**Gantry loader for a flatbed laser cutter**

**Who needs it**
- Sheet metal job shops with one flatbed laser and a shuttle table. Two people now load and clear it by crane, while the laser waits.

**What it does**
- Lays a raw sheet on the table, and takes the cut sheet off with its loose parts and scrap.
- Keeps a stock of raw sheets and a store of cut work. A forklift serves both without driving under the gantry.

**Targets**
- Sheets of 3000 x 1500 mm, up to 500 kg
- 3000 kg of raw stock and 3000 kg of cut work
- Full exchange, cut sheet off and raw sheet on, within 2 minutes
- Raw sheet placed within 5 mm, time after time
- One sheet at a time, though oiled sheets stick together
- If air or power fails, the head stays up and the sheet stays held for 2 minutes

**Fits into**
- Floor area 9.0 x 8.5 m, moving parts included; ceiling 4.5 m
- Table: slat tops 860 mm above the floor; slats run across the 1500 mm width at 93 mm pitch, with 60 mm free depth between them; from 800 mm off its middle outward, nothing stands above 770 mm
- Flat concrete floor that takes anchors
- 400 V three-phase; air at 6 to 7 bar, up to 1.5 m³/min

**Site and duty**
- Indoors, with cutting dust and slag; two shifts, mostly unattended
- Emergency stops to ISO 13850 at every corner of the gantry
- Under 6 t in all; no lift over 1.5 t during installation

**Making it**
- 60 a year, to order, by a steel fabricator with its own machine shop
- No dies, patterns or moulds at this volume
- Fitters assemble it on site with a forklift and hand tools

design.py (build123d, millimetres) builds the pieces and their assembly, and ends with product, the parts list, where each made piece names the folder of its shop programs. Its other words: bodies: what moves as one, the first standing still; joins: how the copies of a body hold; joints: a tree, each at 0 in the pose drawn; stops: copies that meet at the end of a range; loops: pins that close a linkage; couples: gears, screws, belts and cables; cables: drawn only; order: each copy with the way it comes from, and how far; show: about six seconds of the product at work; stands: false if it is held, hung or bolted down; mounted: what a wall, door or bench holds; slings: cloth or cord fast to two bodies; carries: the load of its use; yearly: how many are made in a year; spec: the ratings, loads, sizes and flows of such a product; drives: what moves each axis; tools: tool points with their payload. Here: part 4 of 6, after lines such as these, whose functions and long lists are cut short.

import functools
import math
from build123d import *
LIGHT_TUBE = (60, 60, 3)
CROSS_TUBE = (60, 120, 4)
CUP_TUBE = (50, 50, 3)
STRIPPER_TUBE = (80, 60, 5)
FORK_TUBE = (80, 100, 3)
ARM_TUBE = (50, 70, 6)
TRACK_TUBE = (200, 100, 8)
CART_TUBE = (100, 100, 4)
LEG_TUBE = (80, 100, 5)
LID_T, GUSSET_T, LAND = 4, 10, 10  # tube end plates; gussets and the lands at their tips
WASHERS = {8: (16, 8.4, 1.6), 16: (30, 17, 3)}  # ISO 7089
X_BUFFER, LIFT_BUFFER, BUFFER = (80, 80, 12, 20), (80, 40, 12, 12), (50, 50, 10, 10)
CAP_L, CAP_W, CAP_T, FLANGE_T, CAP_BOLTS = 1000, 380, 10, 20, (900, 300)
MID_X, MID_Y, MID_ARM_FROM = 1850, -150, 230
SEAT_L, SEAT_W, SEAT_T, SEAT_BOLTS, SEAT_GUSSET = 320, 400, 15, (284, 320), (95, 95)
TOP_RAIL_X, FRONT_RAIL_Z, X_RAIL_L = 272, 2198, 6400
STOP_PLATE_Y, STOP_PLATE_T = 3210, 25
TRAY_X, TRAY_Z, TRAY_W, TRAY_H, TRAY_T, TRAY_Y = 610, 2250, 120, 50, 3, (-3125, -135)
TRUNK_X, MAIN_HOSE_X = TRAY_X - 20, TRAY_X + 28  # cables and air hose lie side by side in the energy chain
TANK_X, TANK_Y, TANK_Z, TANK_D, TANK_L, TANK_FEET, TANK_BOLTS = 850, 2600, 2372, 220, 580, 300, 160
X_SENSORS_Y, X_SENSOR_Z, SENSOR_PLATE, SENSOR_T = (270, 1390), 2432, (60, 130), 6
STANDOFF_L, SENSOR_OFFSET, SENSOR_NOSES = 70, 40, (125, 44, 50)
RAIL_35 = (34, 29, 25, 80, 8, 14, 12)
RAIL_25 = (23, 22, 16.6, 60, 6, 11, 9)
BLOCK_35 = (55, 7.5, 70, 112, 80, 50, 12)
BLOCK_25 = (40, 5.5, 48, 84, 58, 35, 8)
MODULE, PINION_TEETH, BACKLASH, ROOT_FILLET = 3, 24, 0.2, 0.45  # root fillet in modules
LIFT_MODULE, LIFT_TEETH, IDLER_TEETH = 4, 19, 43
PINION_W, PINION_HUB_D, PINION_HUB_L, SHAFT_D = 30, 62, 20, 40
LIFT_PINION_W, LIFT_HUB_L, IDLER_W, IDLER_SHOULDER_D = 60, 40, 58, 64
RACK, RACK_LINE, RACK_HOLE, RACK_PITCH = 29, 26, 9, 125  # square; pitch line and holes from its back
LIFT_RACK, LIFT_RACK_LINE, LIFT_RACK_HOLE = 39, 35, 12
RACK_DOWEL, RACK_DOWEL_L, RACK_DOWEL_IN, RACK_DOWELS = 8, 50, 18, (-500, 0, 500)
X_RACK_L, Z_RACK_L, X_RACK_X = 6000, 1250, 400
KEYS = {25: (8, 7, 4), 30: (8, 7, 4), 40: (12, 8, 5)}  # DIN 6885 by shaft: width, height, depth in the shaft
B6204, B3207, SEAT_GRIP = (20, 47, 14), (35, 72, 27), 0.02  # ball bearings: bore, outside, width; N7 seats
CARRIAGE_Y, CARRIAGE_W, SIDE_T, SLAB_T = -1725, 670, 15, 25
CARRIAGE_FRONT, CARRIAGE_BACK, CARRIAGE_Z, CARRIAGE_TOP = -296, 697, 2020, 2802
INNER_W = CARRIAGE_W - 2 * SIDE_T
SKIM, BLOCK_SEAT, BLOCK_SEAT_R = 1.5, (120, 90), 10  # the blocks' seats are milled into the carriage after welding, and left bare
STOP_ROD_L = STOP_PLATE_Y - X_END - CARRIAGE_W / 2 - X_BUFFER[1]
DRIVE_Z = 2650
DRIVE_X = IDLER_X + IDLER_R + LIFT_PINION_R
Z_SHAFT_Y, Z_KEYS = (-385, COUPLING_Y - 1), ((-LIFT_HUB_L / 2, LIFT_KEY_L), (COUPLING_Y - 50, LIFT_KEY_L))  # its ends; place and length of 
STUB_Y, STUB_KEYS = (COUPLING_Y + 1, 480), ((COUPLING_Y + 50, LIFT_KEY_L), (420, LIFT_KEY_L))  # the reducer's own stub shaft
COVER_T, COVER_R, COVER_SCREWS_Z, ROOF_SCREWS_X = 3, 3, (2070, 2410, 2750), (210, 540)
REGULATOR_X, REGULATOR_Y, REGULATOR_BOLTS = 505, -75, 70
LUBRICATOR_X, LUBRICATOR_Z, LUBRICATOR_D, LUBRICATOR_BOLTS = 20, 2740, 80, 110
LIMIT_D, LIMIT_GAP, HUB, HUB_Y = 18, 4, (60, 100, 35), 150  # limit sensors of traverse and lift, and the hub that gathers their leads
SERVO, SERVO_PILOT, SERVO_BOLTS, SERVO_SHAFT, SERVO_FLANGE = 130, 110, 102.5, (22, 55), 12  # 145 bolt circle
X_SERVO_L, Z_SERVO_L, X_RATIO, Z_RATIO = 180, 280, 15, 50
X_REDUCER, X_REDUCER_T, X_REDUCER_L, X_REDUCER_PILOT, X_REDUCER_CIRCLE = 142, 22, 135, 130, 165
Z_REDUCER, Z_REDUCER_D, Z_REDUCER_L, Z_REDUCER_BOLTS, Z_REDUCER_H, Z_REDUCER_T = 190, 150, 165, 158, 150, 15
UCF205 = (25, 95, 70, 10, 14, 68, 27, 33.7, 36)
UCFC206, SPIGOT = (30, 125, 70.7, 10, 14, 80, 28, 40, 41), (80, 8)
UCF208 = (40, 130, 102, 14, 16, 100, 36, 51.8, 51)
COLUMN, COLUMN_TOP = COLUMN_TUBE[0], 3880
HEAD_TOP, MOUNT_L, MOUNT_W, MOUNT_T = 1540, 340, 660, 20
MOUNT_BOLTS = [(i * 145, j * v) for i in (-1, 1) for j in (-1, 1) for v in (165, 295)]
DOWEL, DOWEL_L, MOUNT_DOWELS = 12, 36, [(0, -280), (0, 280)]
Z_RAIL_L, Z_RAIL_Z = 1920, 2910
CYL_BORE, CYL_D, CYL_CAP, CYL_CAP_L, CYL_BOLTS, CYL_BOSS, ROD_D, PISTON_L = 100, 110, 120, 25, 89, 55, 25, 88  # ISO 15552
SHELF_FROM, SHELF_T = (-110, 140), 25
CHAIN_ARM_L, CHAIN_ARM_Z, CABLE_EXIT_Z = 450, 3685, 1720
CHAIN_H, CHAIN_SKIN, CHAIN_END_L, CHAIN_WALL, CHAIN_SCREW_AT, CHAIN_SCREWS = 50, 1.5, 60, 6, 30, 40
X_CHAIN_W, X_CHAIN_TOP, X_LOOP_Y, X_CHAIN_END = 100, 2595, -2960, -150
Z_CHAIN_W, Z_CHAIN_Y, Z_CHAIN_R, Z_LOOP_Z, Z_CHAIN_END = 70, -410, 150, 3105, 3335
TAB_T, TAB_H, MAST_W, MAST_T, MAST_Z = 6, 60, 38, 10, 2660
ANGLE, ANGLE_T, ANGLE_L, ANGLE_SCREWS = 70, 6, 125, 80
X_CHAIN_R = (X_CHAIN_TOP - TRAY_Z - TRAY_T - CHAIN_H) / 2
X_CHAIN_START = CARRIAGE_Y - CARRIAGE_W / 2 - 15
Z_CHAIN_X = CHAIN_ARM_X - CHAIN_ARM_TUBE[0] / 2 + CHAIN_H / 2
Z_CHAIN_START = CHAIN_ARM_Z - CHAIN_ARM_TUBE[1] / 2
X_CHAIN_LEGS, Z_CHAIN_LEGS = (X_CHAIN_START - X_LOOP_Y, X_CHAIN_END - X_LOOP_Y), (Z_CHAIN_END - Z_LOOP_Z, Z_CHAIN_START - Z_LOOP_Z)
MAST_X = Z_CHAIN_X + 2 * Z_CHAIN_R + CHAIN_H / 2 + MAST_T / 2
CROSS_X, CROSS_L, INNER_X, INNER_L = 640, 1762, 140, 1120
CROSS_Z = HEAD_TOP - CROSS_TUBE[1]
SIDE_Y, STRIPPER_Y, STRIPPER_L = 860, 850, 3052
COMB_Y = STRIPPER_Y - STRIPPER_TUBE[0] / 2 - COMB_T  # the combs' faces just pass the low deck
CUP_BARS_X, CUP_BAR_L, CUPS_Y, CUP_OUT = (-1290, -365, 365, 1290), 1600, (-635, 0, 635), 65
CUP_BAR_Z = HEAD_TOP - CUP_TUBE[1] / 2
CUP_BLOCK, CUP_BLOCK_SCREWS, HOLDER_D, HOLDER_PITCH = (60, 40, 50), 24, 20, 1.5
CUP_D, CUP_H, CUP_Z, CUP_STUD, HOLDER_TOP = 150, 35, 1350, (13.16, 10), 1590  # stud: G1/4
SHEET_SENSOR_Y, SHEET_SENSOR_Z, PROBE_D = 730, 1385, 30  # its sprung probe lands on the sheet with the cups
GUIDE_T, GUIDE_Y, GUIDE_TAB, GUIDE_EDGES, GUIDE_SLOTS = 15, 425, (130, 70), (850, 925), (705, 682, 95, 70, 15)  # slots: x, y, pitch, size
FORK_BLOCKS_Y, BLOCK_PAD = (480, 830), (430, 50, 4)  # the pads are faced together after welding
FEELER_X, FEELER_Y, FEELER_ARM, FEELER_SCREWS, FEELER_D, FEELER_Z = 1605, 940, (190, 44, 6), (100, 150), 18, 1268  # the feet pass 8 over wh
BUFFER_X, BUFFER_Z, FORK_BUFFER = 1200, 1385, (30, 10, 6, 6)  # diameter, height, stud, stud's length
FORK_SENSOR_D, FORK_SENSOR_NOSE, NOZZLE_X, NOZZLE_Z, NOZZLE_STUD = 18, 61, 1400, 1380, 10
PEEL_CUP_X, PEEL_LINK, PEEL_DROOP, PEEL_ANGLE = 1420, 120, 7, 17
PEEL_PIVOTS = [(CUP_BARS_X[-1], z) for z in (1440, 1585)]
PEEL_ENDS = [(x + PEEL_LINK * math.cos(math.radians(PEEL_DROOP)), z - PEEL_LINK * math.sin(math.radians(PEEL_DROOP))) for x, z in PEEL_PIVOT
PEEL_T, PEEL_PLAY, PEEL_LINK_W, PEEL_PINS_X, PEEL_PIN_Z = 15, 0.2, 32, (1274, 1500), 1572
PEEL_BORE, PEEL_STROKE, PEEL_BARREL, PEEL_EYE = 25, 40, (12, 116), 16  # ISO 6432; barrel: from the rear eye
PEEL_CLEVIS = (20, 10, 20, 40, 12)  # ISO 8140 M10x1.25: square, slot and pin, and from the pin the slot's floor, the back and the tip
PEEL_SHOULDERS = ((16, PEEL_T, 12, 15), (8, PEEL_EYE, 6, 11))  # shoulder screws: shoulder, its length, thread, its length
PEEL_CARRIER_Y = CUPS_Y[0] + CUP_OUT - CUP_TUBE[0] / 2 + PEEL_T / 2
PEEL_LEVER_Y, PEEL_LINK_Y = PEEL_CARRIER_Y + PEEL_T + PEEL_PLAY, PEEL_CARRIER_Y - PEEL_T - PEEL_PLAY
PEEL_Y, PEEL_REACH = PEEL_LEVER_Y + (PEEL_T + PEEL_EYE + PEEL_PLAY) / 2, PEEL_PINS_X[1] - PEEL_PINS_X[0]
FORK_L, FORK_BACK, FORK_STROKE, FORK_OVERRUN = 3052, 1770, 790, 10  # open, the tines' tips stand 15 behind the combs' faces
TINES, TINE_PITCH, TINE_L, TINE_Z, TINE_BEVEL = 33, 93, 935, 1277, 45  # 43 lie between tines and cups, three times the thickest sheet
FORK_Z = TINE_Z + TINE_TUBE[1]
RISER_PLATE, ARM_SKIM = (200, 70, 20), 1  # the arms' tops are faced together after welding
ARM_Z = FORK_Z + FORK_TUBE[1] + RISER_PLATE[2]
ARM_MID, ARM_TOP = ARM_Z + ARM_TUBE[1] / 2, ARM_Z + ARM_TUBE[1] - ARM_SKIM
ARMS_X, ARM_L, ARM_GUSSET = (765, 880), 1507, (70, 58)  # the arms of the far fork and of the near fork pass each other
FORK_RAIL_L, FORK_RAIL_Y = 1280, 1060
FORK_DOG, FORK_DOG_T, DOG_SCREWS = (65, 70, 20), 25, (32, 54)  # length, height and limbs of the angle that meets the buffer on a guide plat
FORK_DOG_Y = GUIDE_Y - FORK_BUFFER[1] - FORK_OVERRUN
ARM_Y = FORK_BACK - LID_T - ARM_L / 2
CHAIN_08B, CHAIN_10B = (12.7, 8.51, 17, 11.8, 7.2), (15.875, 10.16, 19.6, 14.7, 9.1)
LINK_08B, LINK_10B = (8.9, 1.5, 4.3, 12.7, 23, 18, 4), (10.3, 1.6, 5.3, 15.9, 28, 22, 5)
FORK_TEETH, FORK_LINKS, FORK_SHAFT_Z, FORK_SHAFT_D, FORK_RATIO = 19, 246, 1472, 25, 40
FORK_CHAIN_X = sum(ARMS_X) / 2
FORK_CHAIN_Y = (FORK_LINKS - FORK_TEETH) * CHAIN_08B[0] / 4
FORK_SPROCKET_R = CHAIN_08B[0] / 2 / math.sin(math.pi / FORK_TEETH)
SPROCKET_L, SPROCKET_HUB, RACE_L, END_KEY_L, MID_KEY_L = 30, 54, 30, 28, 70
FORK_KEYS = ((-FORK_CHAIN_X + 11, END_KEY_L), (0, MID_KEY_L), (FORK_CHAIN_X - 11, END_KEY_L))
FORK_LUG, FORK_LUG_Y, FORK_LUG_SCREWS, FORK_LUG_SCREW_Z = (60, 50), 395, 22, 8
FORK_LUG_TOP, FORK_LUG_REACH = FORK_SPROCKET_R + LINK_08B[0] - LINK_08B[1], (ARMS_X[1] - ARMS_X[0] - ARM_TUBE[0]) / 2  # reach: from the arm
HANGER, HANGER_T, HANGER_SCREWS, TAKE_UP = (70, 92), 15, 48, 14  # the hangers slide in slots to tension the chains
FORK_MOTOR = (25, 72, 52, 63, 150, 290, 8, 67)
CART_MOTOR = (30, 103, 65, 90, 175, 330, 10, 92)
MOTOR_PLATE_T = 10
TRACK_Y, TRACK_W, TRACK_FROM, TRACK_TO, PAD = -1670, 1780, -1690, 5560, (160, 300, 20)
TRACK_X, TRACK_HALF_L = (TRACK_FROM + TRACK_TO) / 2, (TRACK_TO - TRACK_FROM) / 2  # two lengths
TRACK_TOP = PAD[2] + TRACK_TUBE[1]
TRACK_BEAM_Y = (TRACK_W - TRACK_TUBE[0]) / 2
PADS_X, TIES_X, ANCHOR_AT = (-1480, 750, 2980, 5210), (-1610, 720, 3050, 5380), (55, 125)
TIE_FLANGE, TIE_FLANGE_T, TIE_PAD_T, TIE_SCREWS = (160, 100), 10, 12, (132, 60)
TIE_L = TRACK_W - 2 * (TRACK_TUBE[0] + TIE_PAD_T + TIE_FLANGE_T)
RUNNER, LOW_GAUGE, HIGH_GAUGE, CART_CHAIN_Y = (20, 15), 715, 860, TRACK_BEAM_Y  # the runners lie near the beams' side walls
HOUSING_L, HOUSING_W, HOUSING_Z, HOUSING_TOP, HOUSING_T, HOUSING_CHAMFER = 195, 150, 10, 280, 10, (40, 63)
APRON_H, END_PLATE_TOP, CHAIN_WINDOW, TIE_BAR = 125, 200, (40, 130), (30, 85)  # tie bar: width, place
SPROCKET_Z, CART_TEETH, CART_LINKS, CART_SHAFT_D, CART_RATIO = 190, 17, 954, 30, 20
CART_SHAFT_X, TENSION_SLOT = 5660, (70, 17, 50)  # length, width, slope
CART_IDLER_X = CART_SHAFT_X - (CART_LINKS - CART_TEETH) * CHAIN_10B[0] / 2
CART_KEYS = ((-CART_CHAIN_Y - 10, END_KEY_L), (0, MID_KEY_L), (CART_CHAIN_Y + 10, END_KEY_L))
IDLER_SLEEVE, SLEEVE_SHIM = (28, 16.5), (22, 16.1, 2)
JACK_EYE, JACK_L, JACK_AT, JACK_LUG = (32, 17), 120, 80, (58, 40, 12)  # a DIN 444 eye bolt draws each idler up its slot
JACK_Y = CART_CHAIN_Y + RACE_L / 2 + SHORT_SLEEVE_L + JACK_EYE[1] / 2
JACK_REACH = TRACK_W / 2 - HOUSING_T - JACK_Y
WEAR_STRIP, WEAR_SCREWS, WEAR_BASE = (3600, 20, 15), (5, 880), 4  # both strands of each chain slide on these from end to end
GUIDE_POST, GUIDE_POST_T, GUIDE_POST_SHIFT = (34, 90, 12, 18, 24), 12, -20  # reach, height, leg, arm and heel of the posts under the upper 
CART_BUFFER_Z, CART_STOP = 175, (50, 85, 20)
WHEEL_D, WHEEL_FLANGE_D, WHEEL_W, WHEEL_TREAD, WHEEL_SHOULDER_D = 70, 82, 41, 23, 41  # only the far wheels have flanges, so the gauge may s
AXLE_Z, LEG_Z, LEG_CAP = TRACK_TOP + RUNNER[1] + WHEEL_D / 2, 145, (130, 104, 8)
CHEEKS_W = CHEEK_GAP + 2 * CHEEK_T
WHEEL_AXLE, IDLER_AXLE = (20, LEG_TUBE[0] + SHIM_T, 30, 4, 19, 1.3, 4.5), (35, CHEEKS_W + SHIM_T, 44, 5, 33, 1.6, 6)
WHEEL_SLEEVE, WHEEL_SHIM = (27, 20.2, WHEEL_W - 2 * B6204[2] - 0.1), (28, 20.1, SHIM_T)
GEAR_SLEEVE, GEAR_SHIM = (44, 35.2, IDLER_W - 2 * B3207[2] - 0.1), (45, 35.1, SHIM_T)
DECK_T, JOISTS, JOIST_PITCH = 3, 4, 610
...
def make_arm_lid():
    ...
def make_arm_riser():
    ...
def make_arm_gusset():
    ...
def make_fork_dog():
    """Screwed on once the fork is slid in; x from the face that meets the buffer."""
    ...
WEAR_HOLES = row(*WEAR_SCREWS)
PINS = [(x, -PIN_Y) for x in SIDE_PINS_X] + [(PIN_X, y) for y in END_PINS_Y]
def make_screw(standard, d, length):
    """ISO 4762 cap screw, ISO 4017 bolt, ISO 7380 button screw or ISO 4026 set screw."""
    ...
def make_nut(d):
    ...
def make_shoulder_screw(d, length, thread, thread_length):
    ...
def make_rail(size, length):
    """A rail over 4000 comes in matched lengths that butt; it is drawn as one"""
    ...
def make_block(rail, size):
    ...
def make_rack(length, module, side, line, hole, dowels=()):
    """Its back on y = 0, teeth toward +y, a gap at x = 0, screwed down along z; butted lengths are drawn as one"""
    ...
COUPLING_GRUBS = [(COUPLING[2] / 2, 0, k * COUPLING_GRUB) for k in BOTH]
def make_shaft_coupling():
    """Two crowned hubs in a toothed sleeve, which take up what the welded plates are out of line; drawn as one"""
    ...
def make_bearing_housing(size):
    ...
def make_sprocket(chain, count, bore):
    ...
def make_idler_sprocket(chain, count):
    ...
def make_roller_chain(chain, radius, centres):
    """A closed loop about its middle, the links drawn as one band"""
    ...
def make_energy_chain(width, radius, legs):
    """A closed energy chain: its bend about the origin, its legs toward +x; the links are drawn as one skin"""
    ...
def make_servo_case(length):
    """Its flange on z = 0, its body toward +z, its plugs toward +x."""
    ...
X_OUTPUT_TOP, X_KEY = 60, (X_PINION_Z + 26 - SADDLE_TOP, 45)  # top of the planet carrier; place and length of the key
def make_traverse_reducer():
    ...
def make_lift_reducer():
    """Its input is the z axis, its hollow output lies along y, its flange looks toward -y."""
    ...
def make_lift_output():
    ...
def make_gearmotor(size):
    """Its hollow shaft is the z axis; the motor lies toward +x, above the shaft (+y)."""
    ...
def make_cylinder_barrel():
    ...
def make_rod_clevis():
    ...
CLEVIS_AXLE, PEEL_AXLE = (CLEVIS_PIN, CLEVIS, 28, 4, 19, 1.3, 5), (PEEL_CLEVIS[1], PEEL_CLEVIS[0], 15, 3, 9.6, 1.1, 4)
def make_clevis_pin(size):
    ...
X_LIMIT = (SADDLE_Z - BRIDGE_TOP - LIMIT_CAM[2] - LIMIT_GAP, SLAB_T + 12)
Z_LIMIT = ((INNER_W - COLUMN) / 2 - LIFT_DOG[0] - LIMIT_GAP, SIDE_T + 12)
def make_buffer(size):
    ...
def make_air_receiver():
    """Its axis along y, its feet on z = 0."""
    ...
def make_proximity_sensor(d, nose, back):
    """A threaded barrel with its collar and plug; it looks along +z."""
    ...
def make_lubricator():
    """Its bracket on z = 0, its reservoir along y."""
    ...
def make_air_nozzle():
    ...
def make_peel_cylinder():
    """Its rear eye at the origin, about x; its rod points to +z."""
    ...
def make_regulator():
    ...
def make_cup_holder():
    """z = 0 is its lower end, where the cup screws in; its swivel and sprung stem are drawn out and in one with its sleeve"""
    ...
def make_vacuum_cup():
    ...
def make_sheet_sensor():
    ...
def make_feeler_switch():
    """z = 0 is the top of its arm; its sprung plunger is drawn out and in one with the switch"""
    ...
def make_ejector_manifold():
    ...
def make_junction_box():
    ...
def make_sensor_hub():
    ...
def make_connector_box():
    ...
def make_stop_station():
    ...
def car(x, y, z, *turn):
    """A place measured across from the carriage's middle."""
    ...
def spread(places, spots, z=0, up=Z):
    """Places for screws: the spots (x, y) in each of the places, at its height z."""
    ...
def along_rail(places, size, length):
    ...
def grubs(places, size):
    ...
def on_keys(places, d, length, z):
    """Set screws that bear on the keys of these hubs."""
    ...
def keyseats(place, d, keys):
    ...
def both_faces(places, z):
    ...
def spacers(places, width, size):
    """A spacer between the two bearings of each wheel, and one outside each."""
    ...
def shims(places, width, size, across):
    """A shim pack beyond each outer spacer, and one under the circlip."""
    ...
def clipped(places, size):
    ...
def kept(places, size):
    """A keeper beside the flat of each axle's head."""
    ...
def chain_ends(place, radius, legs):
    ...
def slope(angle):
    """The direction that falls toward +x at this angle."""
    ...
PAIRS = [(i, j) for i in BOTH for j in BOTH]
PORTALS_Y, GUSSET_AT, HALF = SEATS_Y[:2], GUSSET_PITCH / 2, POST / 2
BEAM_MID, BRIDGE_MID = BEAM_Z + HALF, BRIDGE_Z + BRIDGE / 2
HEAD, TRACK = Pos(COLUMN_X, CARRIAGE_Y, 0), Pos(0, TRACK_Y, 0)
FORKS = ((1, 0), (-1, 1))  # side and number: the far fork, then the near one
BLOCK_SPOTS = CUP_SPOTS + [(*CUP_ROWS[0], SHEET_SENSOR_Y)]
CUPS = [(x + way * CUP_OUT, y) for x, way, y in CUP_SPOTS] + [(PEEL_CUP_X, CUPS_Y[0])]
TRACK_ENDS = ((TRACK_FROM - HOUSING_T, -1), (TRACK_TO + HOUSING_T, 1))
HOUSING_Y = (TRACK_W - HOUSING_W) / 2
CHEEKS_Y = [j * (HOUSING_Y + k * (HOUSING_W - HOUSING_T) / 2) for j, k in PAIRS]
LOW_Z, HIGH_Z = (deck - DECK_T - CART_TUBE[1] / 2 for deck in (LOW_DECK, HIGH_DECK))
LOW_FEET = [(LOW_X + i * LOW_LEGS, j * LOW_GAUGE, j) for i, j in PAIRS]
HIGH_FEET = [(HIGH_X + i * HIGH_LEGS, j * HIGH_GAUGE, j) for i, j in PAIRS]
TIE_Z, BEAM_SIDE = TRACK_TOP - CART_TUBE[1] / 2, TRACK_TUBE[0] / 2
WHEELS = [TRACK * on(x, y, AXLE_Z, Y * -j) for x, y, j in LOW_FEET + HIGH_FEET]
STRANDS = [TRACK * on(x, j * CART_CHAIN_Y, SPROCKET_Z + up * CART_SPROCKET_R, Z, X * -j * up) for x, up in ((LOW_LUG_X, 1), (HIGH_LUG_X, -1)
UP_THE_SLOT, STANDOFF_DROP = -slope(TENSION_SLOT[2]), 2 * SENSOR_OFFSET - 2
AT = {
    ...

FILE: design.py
    "Idler hanger": [HEAD * upright(i * HANGER_X, FORK_CHAIN_Y, HEAD_TOP - HANGER[1] / 2, Y) for i in BOTH],
    "Fork chain": [HEAD * on(i * FORK_CHAIN_X, 0, FORK_SHAFT_Z, X) for i in BOTH],
    "Fork block": [HEAD * on(i * ARMS_X[k], j * y, ARM_TOP, Z, Y) for j, k in FORKS for i in BOTH for y in FORK_BLOCKS_Y],
    "Fork buffer": [HEAD * on(i * BUFFER_X, j * (STRIPPER_Y + STRIPPER_TUBE[0] / 2), BUFFER_Z, Y * j) for j, k in FORKS for i in BOTH]
    + [HEAD * on(i * ARMS_X[k], j * GUIDE_Y, HEAD_TOP + GUIDE_T / 2, Y * -j) for j, k in FORKS for i in BOTH],
    "Cup block": [HEAD * on(x + way * CUP_TUBE[0] / 2, y, CUP_BAR_Z, Z, X * way) for x, way, y in BLOCK_SPOTS] + [HEAD * on(PEEL_CUP_X, PEEL_CARRIER_Y - PEEL_T / 2, CUP_BAR_Z, Z, -Y)],
    "Cup holder": [HEAD * on(x, y, CUP_Z + CUP_H) for x, y in CUPS],
    "Vacuum cup": [HEAD * on(x, y, CUP_Z) for x, y in CUPS],
    "Holder nut": [HEAD * on(x + way * CUP_OUT, y, HEAD_TOP) for x, way, y in BLOCK_SPOTS] + [HEAD * on(*CUPS[-1], HEAD_TOP)],
    "Peel bracket": [HEAD * upright(0, PEEL_CARRIER_Y, 0, X)],
    "Peel anchor": [HEAD * upright(PEEL_PINS_X[0], PEEL_Y, PEEL_PIN_Z, X)],
    "Peel carrier": [HEAD * upright(0, PEEL_CARRIER_Y, 0, X)],
    "Peel link": [HEAD * on(PEEL_PIVOTS[1][0], PEEL_LINK_Y, PEEL_PIVOTS[1][1], -Y, slope(PEEL_DROOP))],
    "Peel lever": [HEAD * upright(0, PEEL_LEVER_Y, 0, X)],
    "Peel cylinder": [HEAD * on(PEEL_PINS_X[1], PEEL_Y, PEEL_PIN_Z, -X, Y)],
    "Peel pivot": [HEAD * on(x, y + j * PEEL_T / 2, z, Y * j) for j, y, *pins in zip((1, -1), (PEEL_LEVER_Y, PEEL_LINK_Y), PEEL_PIVOTS, PEEL_ENDS) for x, z in pins],
    "Peel eye pin": [HEAD * on(PEEL_PINS_X[1], PEEL_Y + (PEEL_EYE + PEEL_PLAY) / 2, PEEL_PIN_Z, Y)],
    "Peel clevis pin": [HEAD * on(PEEL_PINS_X[0], PEEL_Y + PEEL_CLEVIS[0] / 2, PEEL_PIN_Z, -Y)],
    "Air nozzle": [HEAD * on(NOZZLE_X, -COMB_Y, NOZZLE_Z, Y)],
    "Fork sensor": [HEAD * on(CROSS_X + CROSS_TUBE[0] / 2, j * FORK_LUG_Y, FORK_SHAFT_Z + FORK_LUG_SCREW_Z, X) for j in BOTH],
    "Sheet sensor": [HEAD * on(CUP_BARS_X[0] - CUP_OUT, SHEET_SENSOR_Y, SHEET_SENSOR_Z)],
    "Feeler arm": [HEAD * on(i * FEELER_X, j * STRIPPER_Y, CROSS_Z + FEELER_ARM[2] / 2, Z * i * j, X * i) for i, j in PAIRS],
    "Feeler switch": [HEAD * on(i * FEELER_X, j * FEELER_Y, CROSS_Z + FEELER_ARM[2]) for i, j in PAIRS],
    "Feeler foot": [HEAD * on(i * FEELER_X, j * FEELER_Y, FEELER_Z) for i, j in PAIRS],
    # forks
    "Fork bar": [HEAD * on(0, j * (FORK_BACK - FORK_TUBE[0] / 2), FORK_Z + FORK_TUBE[1] / 2) for j, k in FORKS],
    "Fork bar lid": [HEAD * on(i * (FORK_L + LID_T) / 2, j * (FORK_BACK - FORK_TUBE[0] / 2), FORK_Z + FORK_TUBE[1] / 2, X) for j, k in FORKS for i in BOTH],
    "Tine": [HEAD * upright(x, j * (FORK_BACK - TINE_L / 2), (TINE_Z + FORK_Z) / 2, Y * j) for j, k in FORKS for x in row(TINES, TINE_PITCH)],
    "Arm riser": [HEAD * on(i * ARMS_X[k], j * (FORK_BACK - FORK_TUBE[0] / 2), ARM_Z - RISER_PLATE[2] / 2) for j, k in FORKS for i in BOTH],
    "Far fork arm": [HEAD * on(i * ARMS_X[0], ARM_Y, ARM_MID, Z, Y) for i in BOTH],
    "Near fork arm": [HEAD * on(i * ARMS_X[1], -ARM_Y, ARM_MID, Z, -Y) for i in BOTH],
    "Arm lid": [HEAD * on(i * ARMS_X[k], j * (ARM_Y + e * (ARM_L + LID_T) / 2), ARM_MID, Y) for j, k in FORKS for i, e in PAIRS],
    "Arm gusset": [HEAD * upright(i * ARMS_X[k] + e * ARM_TUBE[0] / 2, j * (FORK_BACK - FORK_TUBE[0] / 2), ARM_Z, X * e) for j, k in FORKS for i, e in PAIRS],
    "Fork dog": [HEAD * upright(i * ARMS_X[k], j * FORK_DOG_Y, ARM_TOP, Y * -j) for j, k in FORKS for i in BOTH],
    "Fork rail": [HEAD * on(i * ARMS_X[k], j * FORK_RAIL_Y, ARM_TOP, Z, Y) for j, k in FORKS for i in BOTH],
    "Fork lug": [HEAD * on(i * (ARMS_X[k] + j * ARM_TUBE[0] / 2), j * FORK_LUG_Y, FORK_SHAFT_Z, Z * j, X * i * j) for j, k in FORKS for i in BOTH],
    # track
    "Track beam": [TRACK * on(TRACK_X + i * TRACK_HALF_L / 2, j * TRACK_BEAM_Y, TRACK_TOP - TRACK_TUBE[1] / 2, Z, X * i) for i, j in PAIRS],
    "Track tie": [TRACK * on(x, 0, TIE_Z, Z, Y) for x in TIES_X],
    "Tie flange": [TRACK * on(x, j * (TIE_L + TIE_FLANGE_T) / 2, TIE_Z, Y * -j) for x in TIES_X for j in BOTH],
    "Tie pad": [TRACK * on(x, j * (TRACK_BEAM_Y - BEAM_SIDE - TIE_PAD_T / 2), TIE_Z, Y * -j) for x in TIES_X for j in BOTH],
    "Track pad": [TRACK * on(x, j * (TRACK_W / 2 + 10 - PAD[1] / 2), PAD[2] / 2, Z * -j * i, X * i) for x, i in zip(PADS_X, (1, 1, -1, -1)) for j in BOTH],
    "Runner": [TRACK * on(TRACK_X + i * TRACK_HALF_L / 2, j * y, TRACK_TOP) for i, j in PAIRS for y in (LOW_GAUGE, HIGH_GAUGE)],
    "Guide post": [TRACK * upright(TRACK_X + i * WEAR_STRIP[0] / 2 + GUIDE_POST_SHIFT + x, j * CART_CHAIN_Y, TRACK_TOP, Y * j) for i, j in PAIRS for x in WEAR_HOLES],
    "Wear strip": [TRACK * on(TRACK_X + i * WEAR_STRIP[0] / 2 + shift, j * CART_CHAIN_Y, TRACK_TOP + z) for shift, z in ((0, 0), (GUIDE_POST_SHIFT, GUIDE_POST[1])) for i, j in PAIRS],
    "Cart stop": [TRACK * upright(x + CART_STOP[2] / 2, j * y, TRACK_TOP, Y) for x, y in CART_STOPS for j in BOTH],
    "Track end plate": [TRACK * upright(x - e * HOUSING_T / 2, 0, 0, Y * j) for x, e in TRACK_ENDS for j in BOTH],
    "Idler housing cheek": [TRACK * upright(TRACK_ENDS[0][0], y, 0, -X) for y in CHEEKS_Y],
    "Drive housing cheek": [TRACK * upright(TRACK_ENDS[1][0], y, 0, X) for y in CHEEKS_Y],
    "Housing apron": [TRACK * upright(x + e * (HOUSING_L - HOUSING_T / 2), j * HOUSING_Y, HOUSING_Z + APRON_H / 2, Y) for x, e in TRACK_ENDS for j in BOTH],
    "Housing tie": [TRACK * on(x + e * TIE_BAR[1], j * HOUSING_Y, HOUSING_TOP - HOUSING_T / 2) for x, e in TRACK_ENDS for j in BOTH],
    "Jack lug": [TRACK * on(*(Vector(CART_IDLER_X, j * (TRACK_W / 2 - HOUSING_T - JACK_LUG[0] / 2), SPROCKET_Z) + UP_THE_SLOT * JACK_AT), UP_THE_SLOT, Y * j) for j in BOTH],
    "Jack bolt": [TRACK * on(CART_IDLER_X, j * JACK_Y, SPROCKET_Z, UP_THE_SLOT, Y.cross(UP_THE_SLOT)) for j in BOTH],
    "Cart motor plate": [TRACK * upright(CART_SHAFT_X, CART_MOTOR[2] + MOTOR_PLATE_T / 2, SPROCKET_Z, X)],
    "Cart gearmotor": [TRACK * on(CART_SHAFT_X, 0, SPROCKET_Z, -Y, X)],
    "Cart shaft": [TRACK * on(CART_SHAFT_X, 0, SPROCKET_Z, X, Y)],
    "Cart bearing unit": [TRACK * on(CART_SHAFT_X, j * TRACK_W / 2, SPROCKET_Z, Y * j, X * -j) for j in BOTH],
    "Cart sprocket": [TRACK * on(CART_SHAFT_X, j * CART_CHAIN_Y, SPROCKET_Z, Y * j, X) for j in BOTH],
    "Cart idler sprocket": [TRACK * on(CART_IDLER_X, j * CART_CHAIN_Y, SPROCKET_Z, Y * j) for j in BOTH],
    "Cart chain": [TRACK * upright((CART_IDLER_X + CART_SHAFT_X) / 2, j * CART_CHAIN_Y, SPROCKET_Z, X) for j in BOTH],
    "Cart buffer": [TRACK * on(TRACK_FROM, j * y, CART_BUFFER_Z, X) for y in (LOW_GAUGE, HIGH_GAUGE) for j in BOTH] + [TRACK * on(x, j * y, CART_BUFFER_Z, -X) for x, y in CART_STOPS for j in BOTH],
    # carts
    "Low side": [TRACK * on(LOW_X, j * (LOW_W - CART_TUBE[0]) / 2, LOW_Z, Z, X * -j) for j in BOTH],
    "Low end": [TRACK * on(LOW_X + i * (LOW_L - CART_TUBE[0]) / 2, 0, LOW_Z, Z, Y * i) for i in BOTH],
    "Low joist": [TRACK * on(x, 0, LOW_Z, Z, Y) for x in row(JOISTS, JOIST_PITCH, LOW_X)],
    "Low deck": [TRACK * on(LOW_X, 0, LOW_DECK - DECK_T / 2)],
    "Low leg": [TRACK * on(x, y, LEG_Z + LOW_LEG_L / 2, -X, Z) for x, y, j in LOW_FEET],

    "Locating pin": [TRACK * on(LOW_X + x, y, LOW_DECK) for x, y in PINS],
    "High side": [TRACK * on(HIGH_X, j * (HIGH_W - CART_TUBE[0]) / 2, HIGH_Z, Z, X * -j) for j in BOTH],
    "High end": [TRACK * on(HIGH_X + i * (HIGH_L - CART_TUBE[0]) / 2, 0, HIGH_Z, Z, Y * i) for i in BOTH],
    "High joist": [TRACK * on(x, 0, HIGH_Z, Z, Y) for x in row(JOISTS, JOIST_PITCH, HIGH_X)],
    "High deck": [TRACK * on(HIGH_X, 0, HIGH_DECK - DECK_T / 2)],
    "Deck rib": [TRACK * upright(x, 0, HIGH_DECK + CART_RIB[1] / 2, Y) for x in row(CART_RIBS, CART_RIB_PITCH, HIGH_X)],
    "High leg": [TRACK * on(x, y, LEG_Z + HIGH_LEG_L / 2, -X, Z) for x, y, j in HIGH_FEET],
    "Stretcher": [TRACK * on(HIGH_X, j * HIGH_GAUGE, STRETCHER_Z) for j in BOTH],
    "Leg cap": [TRACK * on(x, y, LEG_Z + length + LEG_CAP[2] / 2) for feet, length in ((LOW_FEET, LOW_LEG_L), (HIGH_FEET, HIGH_LEG_L)) for x, y, j in feet],
    "Cart lug": spread(STRANDS[:2], [(0, 0)], LINK_10B[0] + CART_LUG[2] / 2) + spread(STRANDS[2:], [(0, 0)], LINK_10B[0] - LINK_10B[1] - CART_LUG[2] / 2),
    "Wheel": WHEELS[1::2],
    "Plain wheel": WHEELS[::2],
}

# the other parts of bought units, and what sits on or in a piece above
for name, host in {"Traverse reducer output": "Traverse reducer", "Traverse reducer input": "Traverse servo", "Traverse servo rotor": "Traverse servo",
                   "Lift reducer input": "Lift servo", "Lift servo rotor": "Lift servo", "Lift bearing insert": "Lift bearing unit", "Balance rod": "Balance cylinder", "Peel rod": "Peel cylinder",
                   "Fork gearmotor output": "Fork gearmotor", "Fork bearing insert": "Fork bearing unit", "Fork idler race": "Fork idler sprocket",
                   "Cart gearmotor output": "Cart gearmotor", "Cart bearing insert": "Cart bearing unit", "Cart idler race": "Cart idler sprocket"}.items():
    AT[name] = AT[host]
AT["Wheel axle"] = spread(WHEELS, [(0, 0)], -LEG_TUBE[0] / 2)
AT["Idler bearing outer ring"] = AT["Idler bearing inner ring"] = both_faces(AT["Lift idler"], IDLER_W / 2 - B3207[2])
AT["Wheel bearing outer ring"] = AT["Wheel bearing inner ring"] = both_faces(WHEELS, WHEEL_W / 2 - B6204[2])
FORK_SEATS, CART_SEATS = keyseats(AT["Fork shaft"][0], FORK_SHAFT_D, FORK_KEYS), keyseats(AT["Cart shaft"][0], CART_SHAFT_D, CART_KEYS)
CHAIN_ENDS = [(-CHAIN_SCREW_AT, k * CHAIN_SCREWS / 2) for k in BOTH]
AT |= {
    "Traverse chain end": chain_ends(AT["Traverse energy chain"][0], X_CHAIN_R, X_CHAIN_LEGS),
    "Lift chain end": chain_ends(AT["Lift energy chain"][0], Z_CHAIN_R, Z_CHAIN_LEGS),
    "Fork attachment": [place * on(FORK_LUG_REACH, j * CHAIN_08B[0], FORK_SPROCKET_R, Z, Y) for place in AT["Fork lug"] for j in BOTH],
    "Cart attachment": spread(STRANDS, [(i * CHAIN_10B[0], 0) for i in BOTH]),
    "Idler spacer": spacers(AT["Lift idler"], IDLER_W, GEAR_SLEEVE),
    "Wheel spacer": spacers(WHEELS, WHEEL_W, WHEEL_SLEEVE),
    "Idler shim": shims(AT["Lift idler"], IDLER_W, GEAR_SLEEVE, CHEEKS_W),
    "Wheel shim": shims(WHEELS, WHEEL_W, WHEEL_SLEEVE, LEG_TUBE[0]),
    "Idler keeper": kept(AT["Idler axle"], IDLER_AXLE),
    "Wheel keeper": kept(AT["Wheel axle"], WHEEL_AXLE),
    "Idler circlip": clipped(AT["Idler axle"], IDLER_AXLE),
    "Wheel circlip": clipped(AT["Wheel axle"], WHEEL_AXLE),
    "Clevis circlip": clipped(AT["Clevis pin"], CLEVIS_AXLE),
    "Peel circlip": clipped(AT["Peel clevis pin"], PEEL_AXLE),
    "Short idler sleeve": both_faces(AT["Cart idler race"], RACE_L / 2),
    "Long idler sleeve": spread(AT["Cart idler race"], [(0, 0)], JACK_Y + JACK_EYE[1] / 2 - CART_CHAIN_Y),
    "Sleeve shim": spread(AT["Cart idler race"], [(0, 0)], JACK_Y + JACK_REACH - SLEEVE_SHIM[2] - CART_CHAIN_Y),
    "Jack nut": spread(AT["Jack bolt"], [(0, 0)], JACK_AT + JACK_LUG[2] / 2),
    "Pinion key": [AT["Traverse reducer"][0] * on(SHAFT_D / 2 - KEYS[SHAFT_D][2], 0, X_KEY[0], X, Z)],
    "Lift shaft key": keyseats(AT["Lift shaft"][0], SHAFT_D, Z_KEYS),
    "Lift reducer key": keyseats(AT["Reducer stub"][0], SHAFT_D, STUB_KEYS),
    "Sprocket key": FORK_SEATS[::2] + CART_SEATS[::2],
    "Gearmotor key": [FORK_SEATS[1], CART_SEATS[1]],
    "Traverse buffer": spread(AT["Stop rod"], [(0, 0)], STOP_ROD_L),
    "Traverse sensor": spread(AT["Sensor plate"][:2], [(0, SENSOR_OFFSET)], SENSOR_T / 2),
    "Height sensor": spread(AT["Sensor plate"][2:3], [(0, SENSOR_OFFSET)], SENSOR_T / 2),
    "Station sensor": spread(AT["Sensor plate"][3:], [(0, SENSOR_OFFSET)], SENSOR_T / 2),
    "Pressure gauge": [AT["Balance regulator"][0] * on(0, -26, 145, -Y)],
    "Arm grommet": [on(TRUNK_X, MID_Y + HALF, BEAM_MID, Y)],
    "Side grommet": [car(TRUNK_X, j * INNER_W / 2, X_CHAIN_TOP - CHAIN_H / 2, Y * -j) for j in BOTH],
    "Hose grommet": [car(MAIN_HOSE_X, -INNER_W / 2, X_CHAIN_TOP - CHAIN_H / 2, Y)],
    "Roof grommet": [car(*ROOF_HOLE, CARRIAGE_TOP + COVER_T)],
    "Column grommet": [HEAD * on(0, COLUMN / 2, CABLE_EXIT_Z, Y)],
    "Head dowel": spread(AT["Head plate"], MOUNT_DOWELS, MOUNT_T / 2 - DOWEL_L / 2),
    "Rack dowel": spread(AT["Lift rack"], [(x, LIFT_RACK_HOLE) for x in RACK_DOWELS], -RACK_DOWEL_IN),
    "Portal bolt": spread(AT["Post cap"], grid(*CAP_BOLTS), -CAP_T / 2, -Z),
    "Bridge bolt": spread(AT["Bridge seat"], grid(*SEAT_BOLTS), -SEAT_T / 2, -Z),
    "Post box screw": spread(AT["Connector box"], grid(*BASE_BOLTS), 4) + spread(AT["Stop button station"], STOP_BOX_HOLES, 4),
    "Stop rod bolt": spread(AT["Stop rod"], [(0, 0)], -STOP_PLATE_T, -Z),
    "Tank bolt": spread(AT["Air receiver"], grid(TANK_BOLTS, TANK_FEET), -LIGHT_TUBE[2], -Z),
    "Traverse rail screw": along_rail(AT["Traverse rail"], RAIL_35, X_RAIL_L),
    "Traverse rack screw": spread(AT["Traverse rack"], [(x, RACK_HOLE) for x in pitched(X_RACK_L, RACK_PITCH)], RACK - RAIL_35[6]),
    "Tray chain screw": [on(TRAY_X + k, X_CHAIN_END + back, TRAY_Z, -Z) for back, k in CHAIN_ENDS],
    "Traverse block screw": spread(AT["Traverse block"], grid(BLOCK_35[5], BLOCK_35[5]), BLOCK_35[0] + SLAB_T - SKIM),
    "Lift block screw": spread(AT["Lift block"], grid(BLOCK_35[5], BLOCK_35[5]), BLOCK_35[0] + SLAB_T - SKIM),
    "Traverse reducer screw": spread(AT["Traverse reducer"], X_REDUCER_HOLES, X_REDUCER_T),
    "Servo screw": spread(AT["Traverse servo"] + AT["Lift servo"], grid(SERVO_BOLTS, SERVO_BOLTS), SERVO_FLANGE),
    "Lift reducer screw": spread([car(DRIVE_X, CARRIAGE_W / 2, DRIVE_Z, Y)], grid(Z_REDUCER_BOLTS, Z_REDUCER_BOLTS), Z_REDUCER_T),
    "Lift bearing bolt": spread(AT["Lift bearing unit"], grid(UCF208[2], UCF208[2]), UCF208[4]),
    "Lift bearing grub": grubs(AT["Lift bearing unit"], UCF208),
    "Pinion grub": on_keys(AT["Pinion"], SHAFT_D, 8, PINION_W + PINION_HUB_L / 2) + on_keys(AT["Lift pinion"], SHAFT_D, 8, LIFT_PINION_W + LIFT_HUB_L / 2),
    "Coupling grub": [place for _, _, z in COUPLING_GRUBS for place in on_keys(AT["Shaft coupling"], SHAFT_D, 8, z)],
    "Hub screw": spread(AT["Sensor hub"], UNIT_HOLES, 4),
    "Cylinder screw": spread(AT["Balance cylinder"], grid(CYL_BOLTS, CYL_BOLTS), -SHELF_T, -Z),
    "Cover screw": [car(CARRIAGE_FRONT - COVER_T, j * (CARRIAGE_W - SIDE_T) / 2, z, -X) for j in BOTH for z in COVER_SCREWS_Z]
    + [car(x, j * (CARRIAGE_W - SIDE_T) / 2, CARRIAGE_TOP + COVER_T) for j in BOTH for x in ROOF_SCREWS_X],
    "Regulator screw": spread(AT["Balance regulator"], [(0, j * REGULATOR_BOLTS / 2) for j in BOTH], 4),
    "Regulator nut": spread(AT["Balance regulator"], [(0, j * REGULATOR_BOLTS / 2) for j in BOTH], -COVER_T, -Z),
    "Lubricator screw": spread(AT["Lubricator"], [(i * LUBRICATOR_BOLTS / 2, 0) for i in BOTH], 4),
    "Angle screw": [car(x, -CARRIAGE_W / 2 - ANGLE_T, z, -Y) for x, z in ANGLE_HOLES],
    "Carriage chain screw": [on(TRAY_X + k, X_CHAIN_START + back, X_CHAIN_TOP + ANGLE_T) for back, k in CHAIN_ENDS],
    "Mast chain screw": [car(MAST_X + MAST_T / 2, Z_CHAIN_Y + k, Z_CHAIN_END + back, X) for back, k in CHAIN_ENDS],
    "Column chain screw": [car(Z_CHAIN_X - CHAIN_H / 2 - TAB_T, Z_CHAIN_Y + k, Z_CHAIN_START + back, -X) for back, k in CHAIN_ENDS],
    "Lift rail screw": along_rail(AT["Lift rail"], RAIL_35, Z_RAIL_L),
    "Lift rack screw": spread(AT["Lift rack"], [(x, LIFT_RACK_HOLE) for x in pitched(Z_RACK_L, RACK_PITCH)], LIFT_RACK - RAIL_35[6]),
    "Head washer": spread(AT["Column flange"], MOUNT_BOLTS, MOUNT_T / 2),
    "Head bolt": spread(AT["Column flange"], MOUNT_BOLTS, MOUNT_T / 2 + WASHERS[16][2]),
    "Shelf screw": spread(AT["Ejector manifold"] + AT["Junction box"], UNIT_HOLES, 4),
    "Cup block screw": [place * on(-CUP_TUBE[2], j * CUP_BLOCK_SCREWS / 2, 0, -X) for place in AT["Cup block"][:-1] for j in BOTH],
    "Peel block screw": [AT["Cup block"][-1] * on(-PEEL_T, j * CUP_BLOCK_SCREWS / 2, 0, -X) for j in BOTH],
    "Feeler screw": [HEAD * on(i * (FEELER_X - x), j * STRIPPER_Y, CROSS_Z + FEELER_ARM[2]) for i, j in PAIRS for x in FEELER_SCREWS],
    "Fork motor screw": spread(AT["Fork gearmotor"], grid(FORK_MOTOR[7], FORK_MOTOR[7]), FORK_MOTOR[2] + MOTOR_PLATE_T),
    "Fork bearing bolt": spread(AT["Fork bearing unit"], grid(UCF205[2], UCF205[2]), UCF205[4]),
    "Fork bearing grub": grubs(AT["Fork bearing unit"], UCF205),
    "Fork sprocket grub": on_keys(AT["Fork sprocket"], FORK_SHAFT_D, 10, SPROCKET_L / 2),
    "Fork block screw": spread(AT["Fork block"], grid(BLOCK_25[5], BLOCK_25[5]), BLOCK_25[0] + BLOCK_PAD[2] + GUIDE_T),
    "Hanger washer": [HEAD * on(i * x, y, HEAD_TOP + GUIDE_T) for i in BOTH for x, y in HANGER_SLOTS],
    "Hanger screw": [HEAD * on(i * x, y, HEAD_TOP + GUIDE_T + WASHERS[8][2]) for i in BOTH for x, y in HANGER_SLOTS],
    "Fork idler bolt": spread(AT["Fork idler race"], [(0, 0)], RACE_L / 2),
    "Fork rail screw": along_rail(AT["Fork rail"], RAIL_25, FORK_RAIL_L),
    "Fork lug screw": [place * on(-ARM_TUBE[0], j * FORK_LUG_SCREWS / 2, FORK_LUG_SCREW_Z, -X) for place in AT["Fork lug"] for j in BOTH],
    "Dog screw": [place * on(x, FORK_DOG[2], 0, Y) for place in AT["Fork dog"] for x in DOG_SCREWS],
    "Tie screw": spread(AT["Tie flange"], grid(*TIE_SCREWS), TIE_FLANGE_T / 2),
    "Wear strip screw": spread(AT["Wear strip"], [(x, 0) for x in WEAR_HOLES], WEAR_BASE),
    "Cart motor screw": spread(AT["Cart gearmotor"], grid(CART_MOTOR[7], CART_MOTOR[7]), -CART_MOTOR[2] - MOTOR_PLATE_T, -Z),
    "Cart bearing bolt": spread(AT["Cart bearing unit"], grid(UCFC206[2], UCFC206[2]), UCFC206[4]),
    "Cart bearing grub": grubs(AT["Cart bearing unit"], UCFC206),
    "Cart sprocket grub": on_keys(AT["Cart sprocket"], CART_SHAFT_D, 8, SPROCKET_L / 2),
    "Cart idler bolt": [TRACK * on(CART_IDLER_X, j * TRACK_W / 2, SPROCKET_Z, Y * j) for j in BOTH],
    "Cart idler nut": [TRACK * on(CART_IDLER_X, j * (TRACK_W / 2 - HOUSING_W), SPROCKET_Z, Y * -j) for j in BOTH],
    "Pin screw": spread(AT["Locating pin"], [(0, 0)], -DECK_T - CART_TUBE[2], -Z),
}
FORK_TAB_HOLES, CART_TAB_HOLES = ([(x, link[3]) for x in row(2, chain[0])] for chain, link in ((CHAIN_08B, LINK_08B), (CHAIN_10B, LINK_10B)))
AT["Fork link screw"] = spread(AT["Fork attachment"], FORK_TAB_HOLES, LINK_08B[0])
AT["Cart link screw"] = spread(AT["Cart attachment"][:4], CART_TAB_HOLES, LINK_10B[0] - LINK_10B[1], -Z) + spread(AT["Cart attachment"][4:], CART_TAB_HOLES, LINK_10B[0])

# standard, thread and length of each kind of screw; all are set with medium thread locker
SCREWS = {
    "Portal bolt": ("ISO4017", 16, 30), "Bridge bolt": ("ISO4017", 12, 30), "Post box screw": ("ISO4762", 6, 10), "Tank bolt": ("ISO4762", 8, 12),
    "Traverse rail screw": ("ISO4762", 8, 25), "Traverse rack screw": ("ISO4762", 8, 25), "Tray chain screw": ("ISO7380", 6, 10),
    "Traverse block screw": ("ISO4762", 8, 35), "Lift block screw": ("ISO4762", 8, 35), "Traverse reducer screw": ("ISO4762", 10, 40),
    "Servo screw": ("ISO4762", 8, 25), "Lift reducer screw": ("ISO4762", 12, 30), "Lift bearing bolt": ("ISO4017", 14, 30), "Lift bearing grub": ("ISO4026", 8, 8),
    "Pinion grub": ("ISO4026", 8, 8), "Cylinder screw": ("ISO4762", 10, 40), "Cover screw": ("ISO7380", 6, 12), "Regulator screw": ("ISO7380", 6, 16),
    "Angle screw": ("ISO7380", 8, 16), "Carriage chain screw": ("ISO7380", 6, 12), "Mast chain screw": ("ISO7380", 6, 16), "Column chain screw": ("ISO7380", 6, 12),
    "Lift rail screw": ("ISO4762", 8, 25), "Lift rack screw": ("ISO4762", 8, 40), "Head bolt": ("ISO4017", 16, 40), "Shelf screw": ("ISO4762", 6, 10),
    "Cup block screw": ("ISO4762", 8, 16), "Peel block screw": ("ISO4762", 8, 30), "Lubricator screw": ("ISO4762", 6, 16), "Feeler screw": ("ISO7380", 6, 12), "Fork motor screw": ("ISO4762", 8, 25), "Fork bearing bolt": ("ISO4017", 10, 25),
    "Fork bearing grub": ("ISO4026", 6, 6), "Fork sprocket grub": ("ISO4026", 6, 10), "Fork block screw": ("ISO4762", 6, 25), "Hanger screw": ("ISO4762", 8, 30),
    "Fork idler bolt": ("ISO4017", 12, 45), "Fork rail screw": ("ISO4762", 6, 20), "Fork lug screw": ("ISO4762", 6, 60), "Cart motor screw": ("ISO4762", 10, 25),
    "Cart bearing bolt": ("ISO4762", 10, 25), "Cart bearing grub": ("ISO4026", 6, 6), "Cart sprocket grub": ("ISO4026", 6, 8), "Cart idler bolt": ("ISO4017", 16, 170),
    "Pin screw": ("ISO4762", 12, 20), "Fork link screw": ("ISO7380", 4, 10), "Cart link screw": ("ISO7380", 5, 10), "Stop rod bolt": ("ISO4017", 12, 45),
    "Coupling grub": ("ISO4026", 8, 8), "Hub screw": ("ISO4762", 6, 16), "Dog screw": ("ISO4762", 8, 25), "Tie screw": ("ISO4762", 10, 20), "Wear strip screw": ("ISO4762", 5, 10),
}


def placed(piece, name):
    return [place * piece for place in AT[name]]


def screws(name):
    return placed(make_screw(*SCREWS[name]), name)


if __name__ == "__main__":
    assembly = Compound(children=[
        *placed(make_foot_plate(), "Foot plate"),  # Foot plate
        *placed(make_post(), "Post"),  # Post
        *placed(make_long_gusset(), "Long gusset"),  # Long gusset
        *placed(make_short_gusset(), "Short gusset"),  # Short gusset
        *placed(make_post_cap(), "Post cap"),  # Post cap
        *placed(make_cap_brace(), "Cap brace"),  # Cap brace
        *placed(make_outer_gusset(), "Outer gusset"),  # Outer gusset
        *placed(make_portal_beam(), "Portal beam"),  # Portal beam
        *placed(make_beam_lid(), "Beam lid"),  # Beam lid
        *placed(make_beam_flange(), "Beam flange"),  # Beam flange
        *placed(make_flange_rib(), "Flange rib"),  # Flange rib
        *placed(make_bridge_seat(), "Bridge seat"),  # Bridge seat
        *placed(make_seat_gusset(), "Seat gusset"),  # Seat gusset
        *placed(make_middle_foot(), "Middle foot"),  # Middle foot
        *placed(make_middle_post(), "Middle post"),  # Middle post
        *placed(make_middle_arm(), "Middle arm"),  # Middle arm
        *placed(make_knee_plate(), "Knee plate"),  # Knee plate
        *placed(make_knee_web(), "Knee web"),  # Knee web
        *placed(make_knee_gusset(), "Knee gusset"),  # Knee gusset
        *placed(make_raking_strut(), "Raking strut"),  # Raking strut
        *placed(make_connector_box(), "Connector box"),  # Connector box
        *placed(make_stop_station(), "Stop button station"),  # Stop button station
        *placed(make_bridge_tube(), "Bridge tube"),  # Bridge tube
        *placed(make_bridge_lid(), "Bridge lid"),  # Bridge lid
        *placed(make_bridge_pad(), "Bridge pad"),  # Bridge pad
        *placed(make_rail_strip(), "Rail strip"),  # Rail strip
        *placed(make_rack_strip(), "Rack strip"),  # Rack strip
        *placed(make_stop_base(), "Stop base"),  # Stop base
        *placed(make_stop_block(), "Stop block"),  # Stop block
        *placed(make_stop_plate(), "Stop plate"),  # Stop plate
        *placed(make_stop_rod(), "Stop rod"),  # Stop rod
        *placed(make_limit_cam(), "Limit cam"),  # Limit cam
        *placed(make_tray_bracket(), "Tray bracket"),  # Tray bracket
        *placed(make_chain_tray(), "Chain tray"),  # Chain tray
        *placed(make_tank_arm(), "Tank arm"),  # Tank arm
        *placed(make_air_receiver(), "Air receiver"),  # Air receiver
        *placed(make_sensor_standoff(), "Sensor standoff"),  # Sensor standoff
        *placed(make_sensor_plate(), "Sensor plate"),  # Sensor plate
        *placed(make_rail(RAIL_35, X_RAIL_L), "Traverse rail"),  # Traverse rail
        *placed(make_rack(X_RACK_L, MODULE, RACK, RACK_LINE, RACK_HOLE), "Traverse rack"),  # Traverse rack
        *placed(make_energy_chain(X_CHAIN_W, X_CHAIN_R, X_CHAIN_LEGS), "Traverse energy chain"),  # Traverse energy chain
        *placed(make_block(RAIL_35, BLOCK_35), "Traverse block"),  # Traverse block
        *placed(make_upright_plate(), "Upright plate"),  # Upright plate
        *placed(make_saddle_plate(), "Saddle plate"),  # Saddle plate
        *placed(make_block_stop(), "Block stop"),  # Block stop
        *placed(make_near_side_plate(), "Near side plate"),  # Near side plate
        *placed(make_far_side_plate(), "Far side plate"),  # Far side plate
        *placed(make_idler_cheek(), "Idler cheek"),  # Idler cheek
        *placed(make_bearing_cheek(), "Bearing cheek"),  # Bearing cheek
        *placed(make_cylinder_shelf(), "Cylinder shelf"),  # Cylinder shelf
        *placed(make_side_ledge(), "Side ledge"),  # Side ledge
        *placed(make_sensor_flag(), "Sensor flag"),  # Sensor flag
        *placed(make_chain_mast(), "Chain mast"),  # Chain mast
        *placed(make_front_cover(), "Front cover"),  # Front cover
        *placed(make_carriage_roof(), "Carriage roof"),  # Carriage roof
        *placed(make_chain_angle(), "Chain angle"),  # Chain angle
        *placed(make_proximity_sensor(LIMIT_D, *X_LIMIT), "Overtravel sensor"),  # Overtravel sensor
        *placed(make_proximity_sensor(LIMIT_D, *Z_LIMIT), "Lift sensor"),  # Lift sensor
        *placed(make_sensor_hub(), "Sensor hub"),  # Sensor hub
        *placed(make_buffer(LIFT_BUFFER), "Lift buffer"),  # Lift buffer
        *placed(make_pinion(), "Pinion"),  # Pinion
        *placed(make_lift_pinion(), "Lift pinion"),  # Lift pinion
        *placed(make_traverse_reducer(), "Traverse reducer"),  # Traverse reducer
        *placed(make_servo_case(X_SERVO_L), "Traverse servo"),  # Traverse servo
        *placed(make_lift_idler(), "Lift idler"),  # Lift idler
        *placed(make_idler_axle(), "Idler axle"),  # Idler axle
        *placed(make_idler_keeper(), "Idler keeper"),  # Idler keeper
        *placed(make_lift_shaft(), "Lift shaft"),  # Lift shaft
        *placed(make_reducer_stub(), "Reducer stub"),  # Reducer stub
        *placed(make_shaft_coupling(), "Shaft coupling"),  # Shaft coupling
        *placed(make_bearing_housing(UCF208), "Lift bearing unit"),  # Lift bearing unit
        *placed(make_lift_reducer(), "Lift reducer"),  # Lift reducer
        *placed(make_lift_output(), "Lift reducer output"),  # Lift reducer output
        *placed(make_servo_case(Z_SERVO_L), "Lift servo"),  # Lift servo
        *placed(make_block(RAIL_35, BLOCK_35), "Lift block"),  # Lift block
        *placed(make_cylinder_barrel(), "Balance cylinder"),  # Balance cylinder
        *placed(make_regulator(), "Balance regulator"),  # Balance regulator
        *placed(make_lubricator(), "Lubricator"),  # Lubricator
        *placed(make_energy_chain(Z_CHAIN_W, Z_CHAIN_R, Z_CHAIN_LEGS), "Lift energy chain"),  # Lift energy chain
        *placed(make_column_tube(), "Column tube"),  # Column tube
        *placed(make_column_lid(), "Column lid"),  # Column lid
        *placed(make_column_flange(), "Column flange"),  # Column flange
        *placed(make_column_gusset(), "Column gusset"),  # Column gusset
        *placed(make_column_strip(), "Column strip"),  # Column strip
        *placed(make_rack_seat(), "Rack seat"),  # Rack seat
        *placed(make_lift_dog(), "Lift dog"),  # Lift dog
        *placed(make_balance_lug(), "Balance lug"),  # Balance lug
        *placed(make_chain_arm(), "Chain arm"),  # Chain arm
        *placed(make_chain_arm_lid(), "Chain arm lid"),  # Chain arm lid
        *placed(make_chain_tab(), "Chain tab"),  # Chain tab
        *placed(make_rail(RAIL_35, Z_RAIL_L), "Lift rail"),  # Lift rail
        *placed(make_rack(Z_RACK_L, LIFT_MODULE, LIFT_RACK, LIFT_RACK_LINE, LIFT_RACK_HOLE, RACK_DOWELS), "Lift rack"),  # Lift rack
        *placed(make_rod_clevis(), "Rod clevis"),  # Rod clevis
        *placed(make_clevis_pin(CLEVIS_AXLE), "Clevis pin"),  # Clevis pin
        *placed(make_head_plate(), "Head plate"),  # Head plate
        *placed(make_spine(), "Spine"),  # Spine
        *placed(make_cross_beam(), "Cross beam"),  # Cross beam
        *placed(make_cross_beam_lid(), "Cross beam lid"),  # Cross beam lid
        *placed(make_inner_beam(), "Inner beam"),  # Inner beam
        *placed(make_side_beam(), "Side beam"),  # Side beam
        *placed(make_side_stub(), "Side stub"),  # Side stub
        *placed(make_cup_bar_stub(), "Cup bar stub"),  # Cup bar stub
        *placed(make_outrigger(), "Outrigger"),  # Outrigger
        *placed(make_cup_bar(), "Cup bar"),  # Cup bar
        *placed(make_stripper_bar(), "Stripper bar"),  # Stripper bar
        *placed(make_stripper_lid(), "Stripper lid"),  # Stripper lid
        *placed(make_stripper_comb(), "Stripper comb"),  # Stripper comb
        *placed(make_far_guide_plate(), "Far guide plate"),  # Far guide plate
        *placed(make_near_guide_plate(), "Near guide plate"),  # Near guide plate
        *placed(make_block_pad(), "Block pad"),  # Block pad
        *placed(make_valve_shelf(), "Valve shelf"),  # Valve shelf
        *placed(make_ejector_manifold(), "Ejector manifold"),  # Ejector manifold
        *placed(make_junction_box(), "Junction box"),  # Junction box
        *placed(make_fork_motor_plate(), "Fork motor plate"),  # Fork motor plate
        *placed(make_gearmotor(FORK_MOTOR), "Fork gearmotor"),  # Fork gearmotor
        *placed(make_fork_shaft(), "Fork shaft"),  # Fork shaft
        *placed(make_bearing_pad(), "Bearing pad"),  # Bearing pad
        *placed(make_bearing_housing(UCF205), "Fork bearing unit"),  # Fork bearing unit
        *placed(make_sprocket(CHAIN_08B, FORK_TEETH, FORK_SHAFT_D), "Fork sprocket"),  # Fork sprocket
        *placed(make_idler_sprocket(CHAIN_08B, FORK_TEETH), "Fork idler sprocket"),  # Fork idler sprocket
        *placed(make_idler_hanger(), "Idler hanger"),  # Idler hanger
        *placed(make_roller_chain(CHAIN_08B, FORK_SPROCKET_R, 2 * FORK_CHAIN_Y), "Fork chain"),  # Fork chain
        *placed(make_block(RAIL_25, BLOCK_25), "Fork block"),  # Fork block
        *placed(make_buffer(FORK_BUFFER), "Fork buffer"),  # Fork buffer
        *placed(make_cup_block(), "Cup block"),  # Cup block
        *placed(make_cup_holder(), "Cup holder"),  # Cup holder
        *placed(make_vacuum_cup(), "Vacuum cup"),  # Vacuum cup
        *placed(make_nut(20), "Holder nut"),  # Holder nut
        *placed(make_peel_bracket(), "Peel bracket"),  # Peel bracket
        *placed(make_peel_anchor(), "Peel anchor"),  # Peel anchor
        *placed(make_peel_carrier(), "Peel carrier"),  # Peel carrier
        *placed(make_peel_link(), "Peel link"),  # Peel link
        *placed(make_peel_lever(), "Peel lever"),  # Peel lever
        *placed(make_peel_cylinder(), "Peel cylinder"),  # Peel cylinder
        *placed(make_shoulder_screw(*PEEL_SHOULDERS[0]), "Peel pivot"),  # Peel pivot
        *placed(make_shoulder_screw(*PEEL_SHOULDERS[1]), "Peel eye pin"),  # Peel eye pin
        *placed(make_clevis_pin(PEEL_AXLE), "Peel clevis pin"),  # Peel clevis pin
        *placed(make_air_nozzle(), "Air nozzle"),  # Air nozzle

        *placed(make_proximity_sensor(FORK_SENSOR_D, FORK_SENSOR_NOSE, CROSS_TUBE[0] + 2), "Fork sensor"),  # Fork sensor
        *placed(make_sheet_sensor(), "Sheet sensor"),  # Sheet sensor
        *placed(make_feeler_arm(), "Feeler arm"),  # Feeler arm
        *placed(make_feeler_switch(), "Feeler switch"),  # Feeler switch
        *placed(make_feeler_foot(), "Feeler foot"),  # Feeler foot
        *placed(make_fork_bar(), "Fork bar"),  # Fork bar
        *placed(make_fork_bar_lid(), "Fork bar lid"),  # Fork bar lid
        *placed(make_tine(), "Tine"),  # Tine
        *placed(make_arm_riser(), "Arm riser"),  # Arm riser
        *placed(make_far_fork_arm(), "Far fork arm"),  # Far fork arm
        *placed(make_near_fork_arm(), "Near fork arm"),  # Near fork arm
        *placed(make_arm_lid(), "Arm lid"),  # Arm lid
        *placed(make_arm_gusset(), "Arm gusset"),  # Arm gusset
        *placed(make_fork_dog(), "Fork dog"),  # Fork dog
        *placed(make_rail(RAIL_25, FORK_RAIL_L), "Fork rail"),  # Fork rail
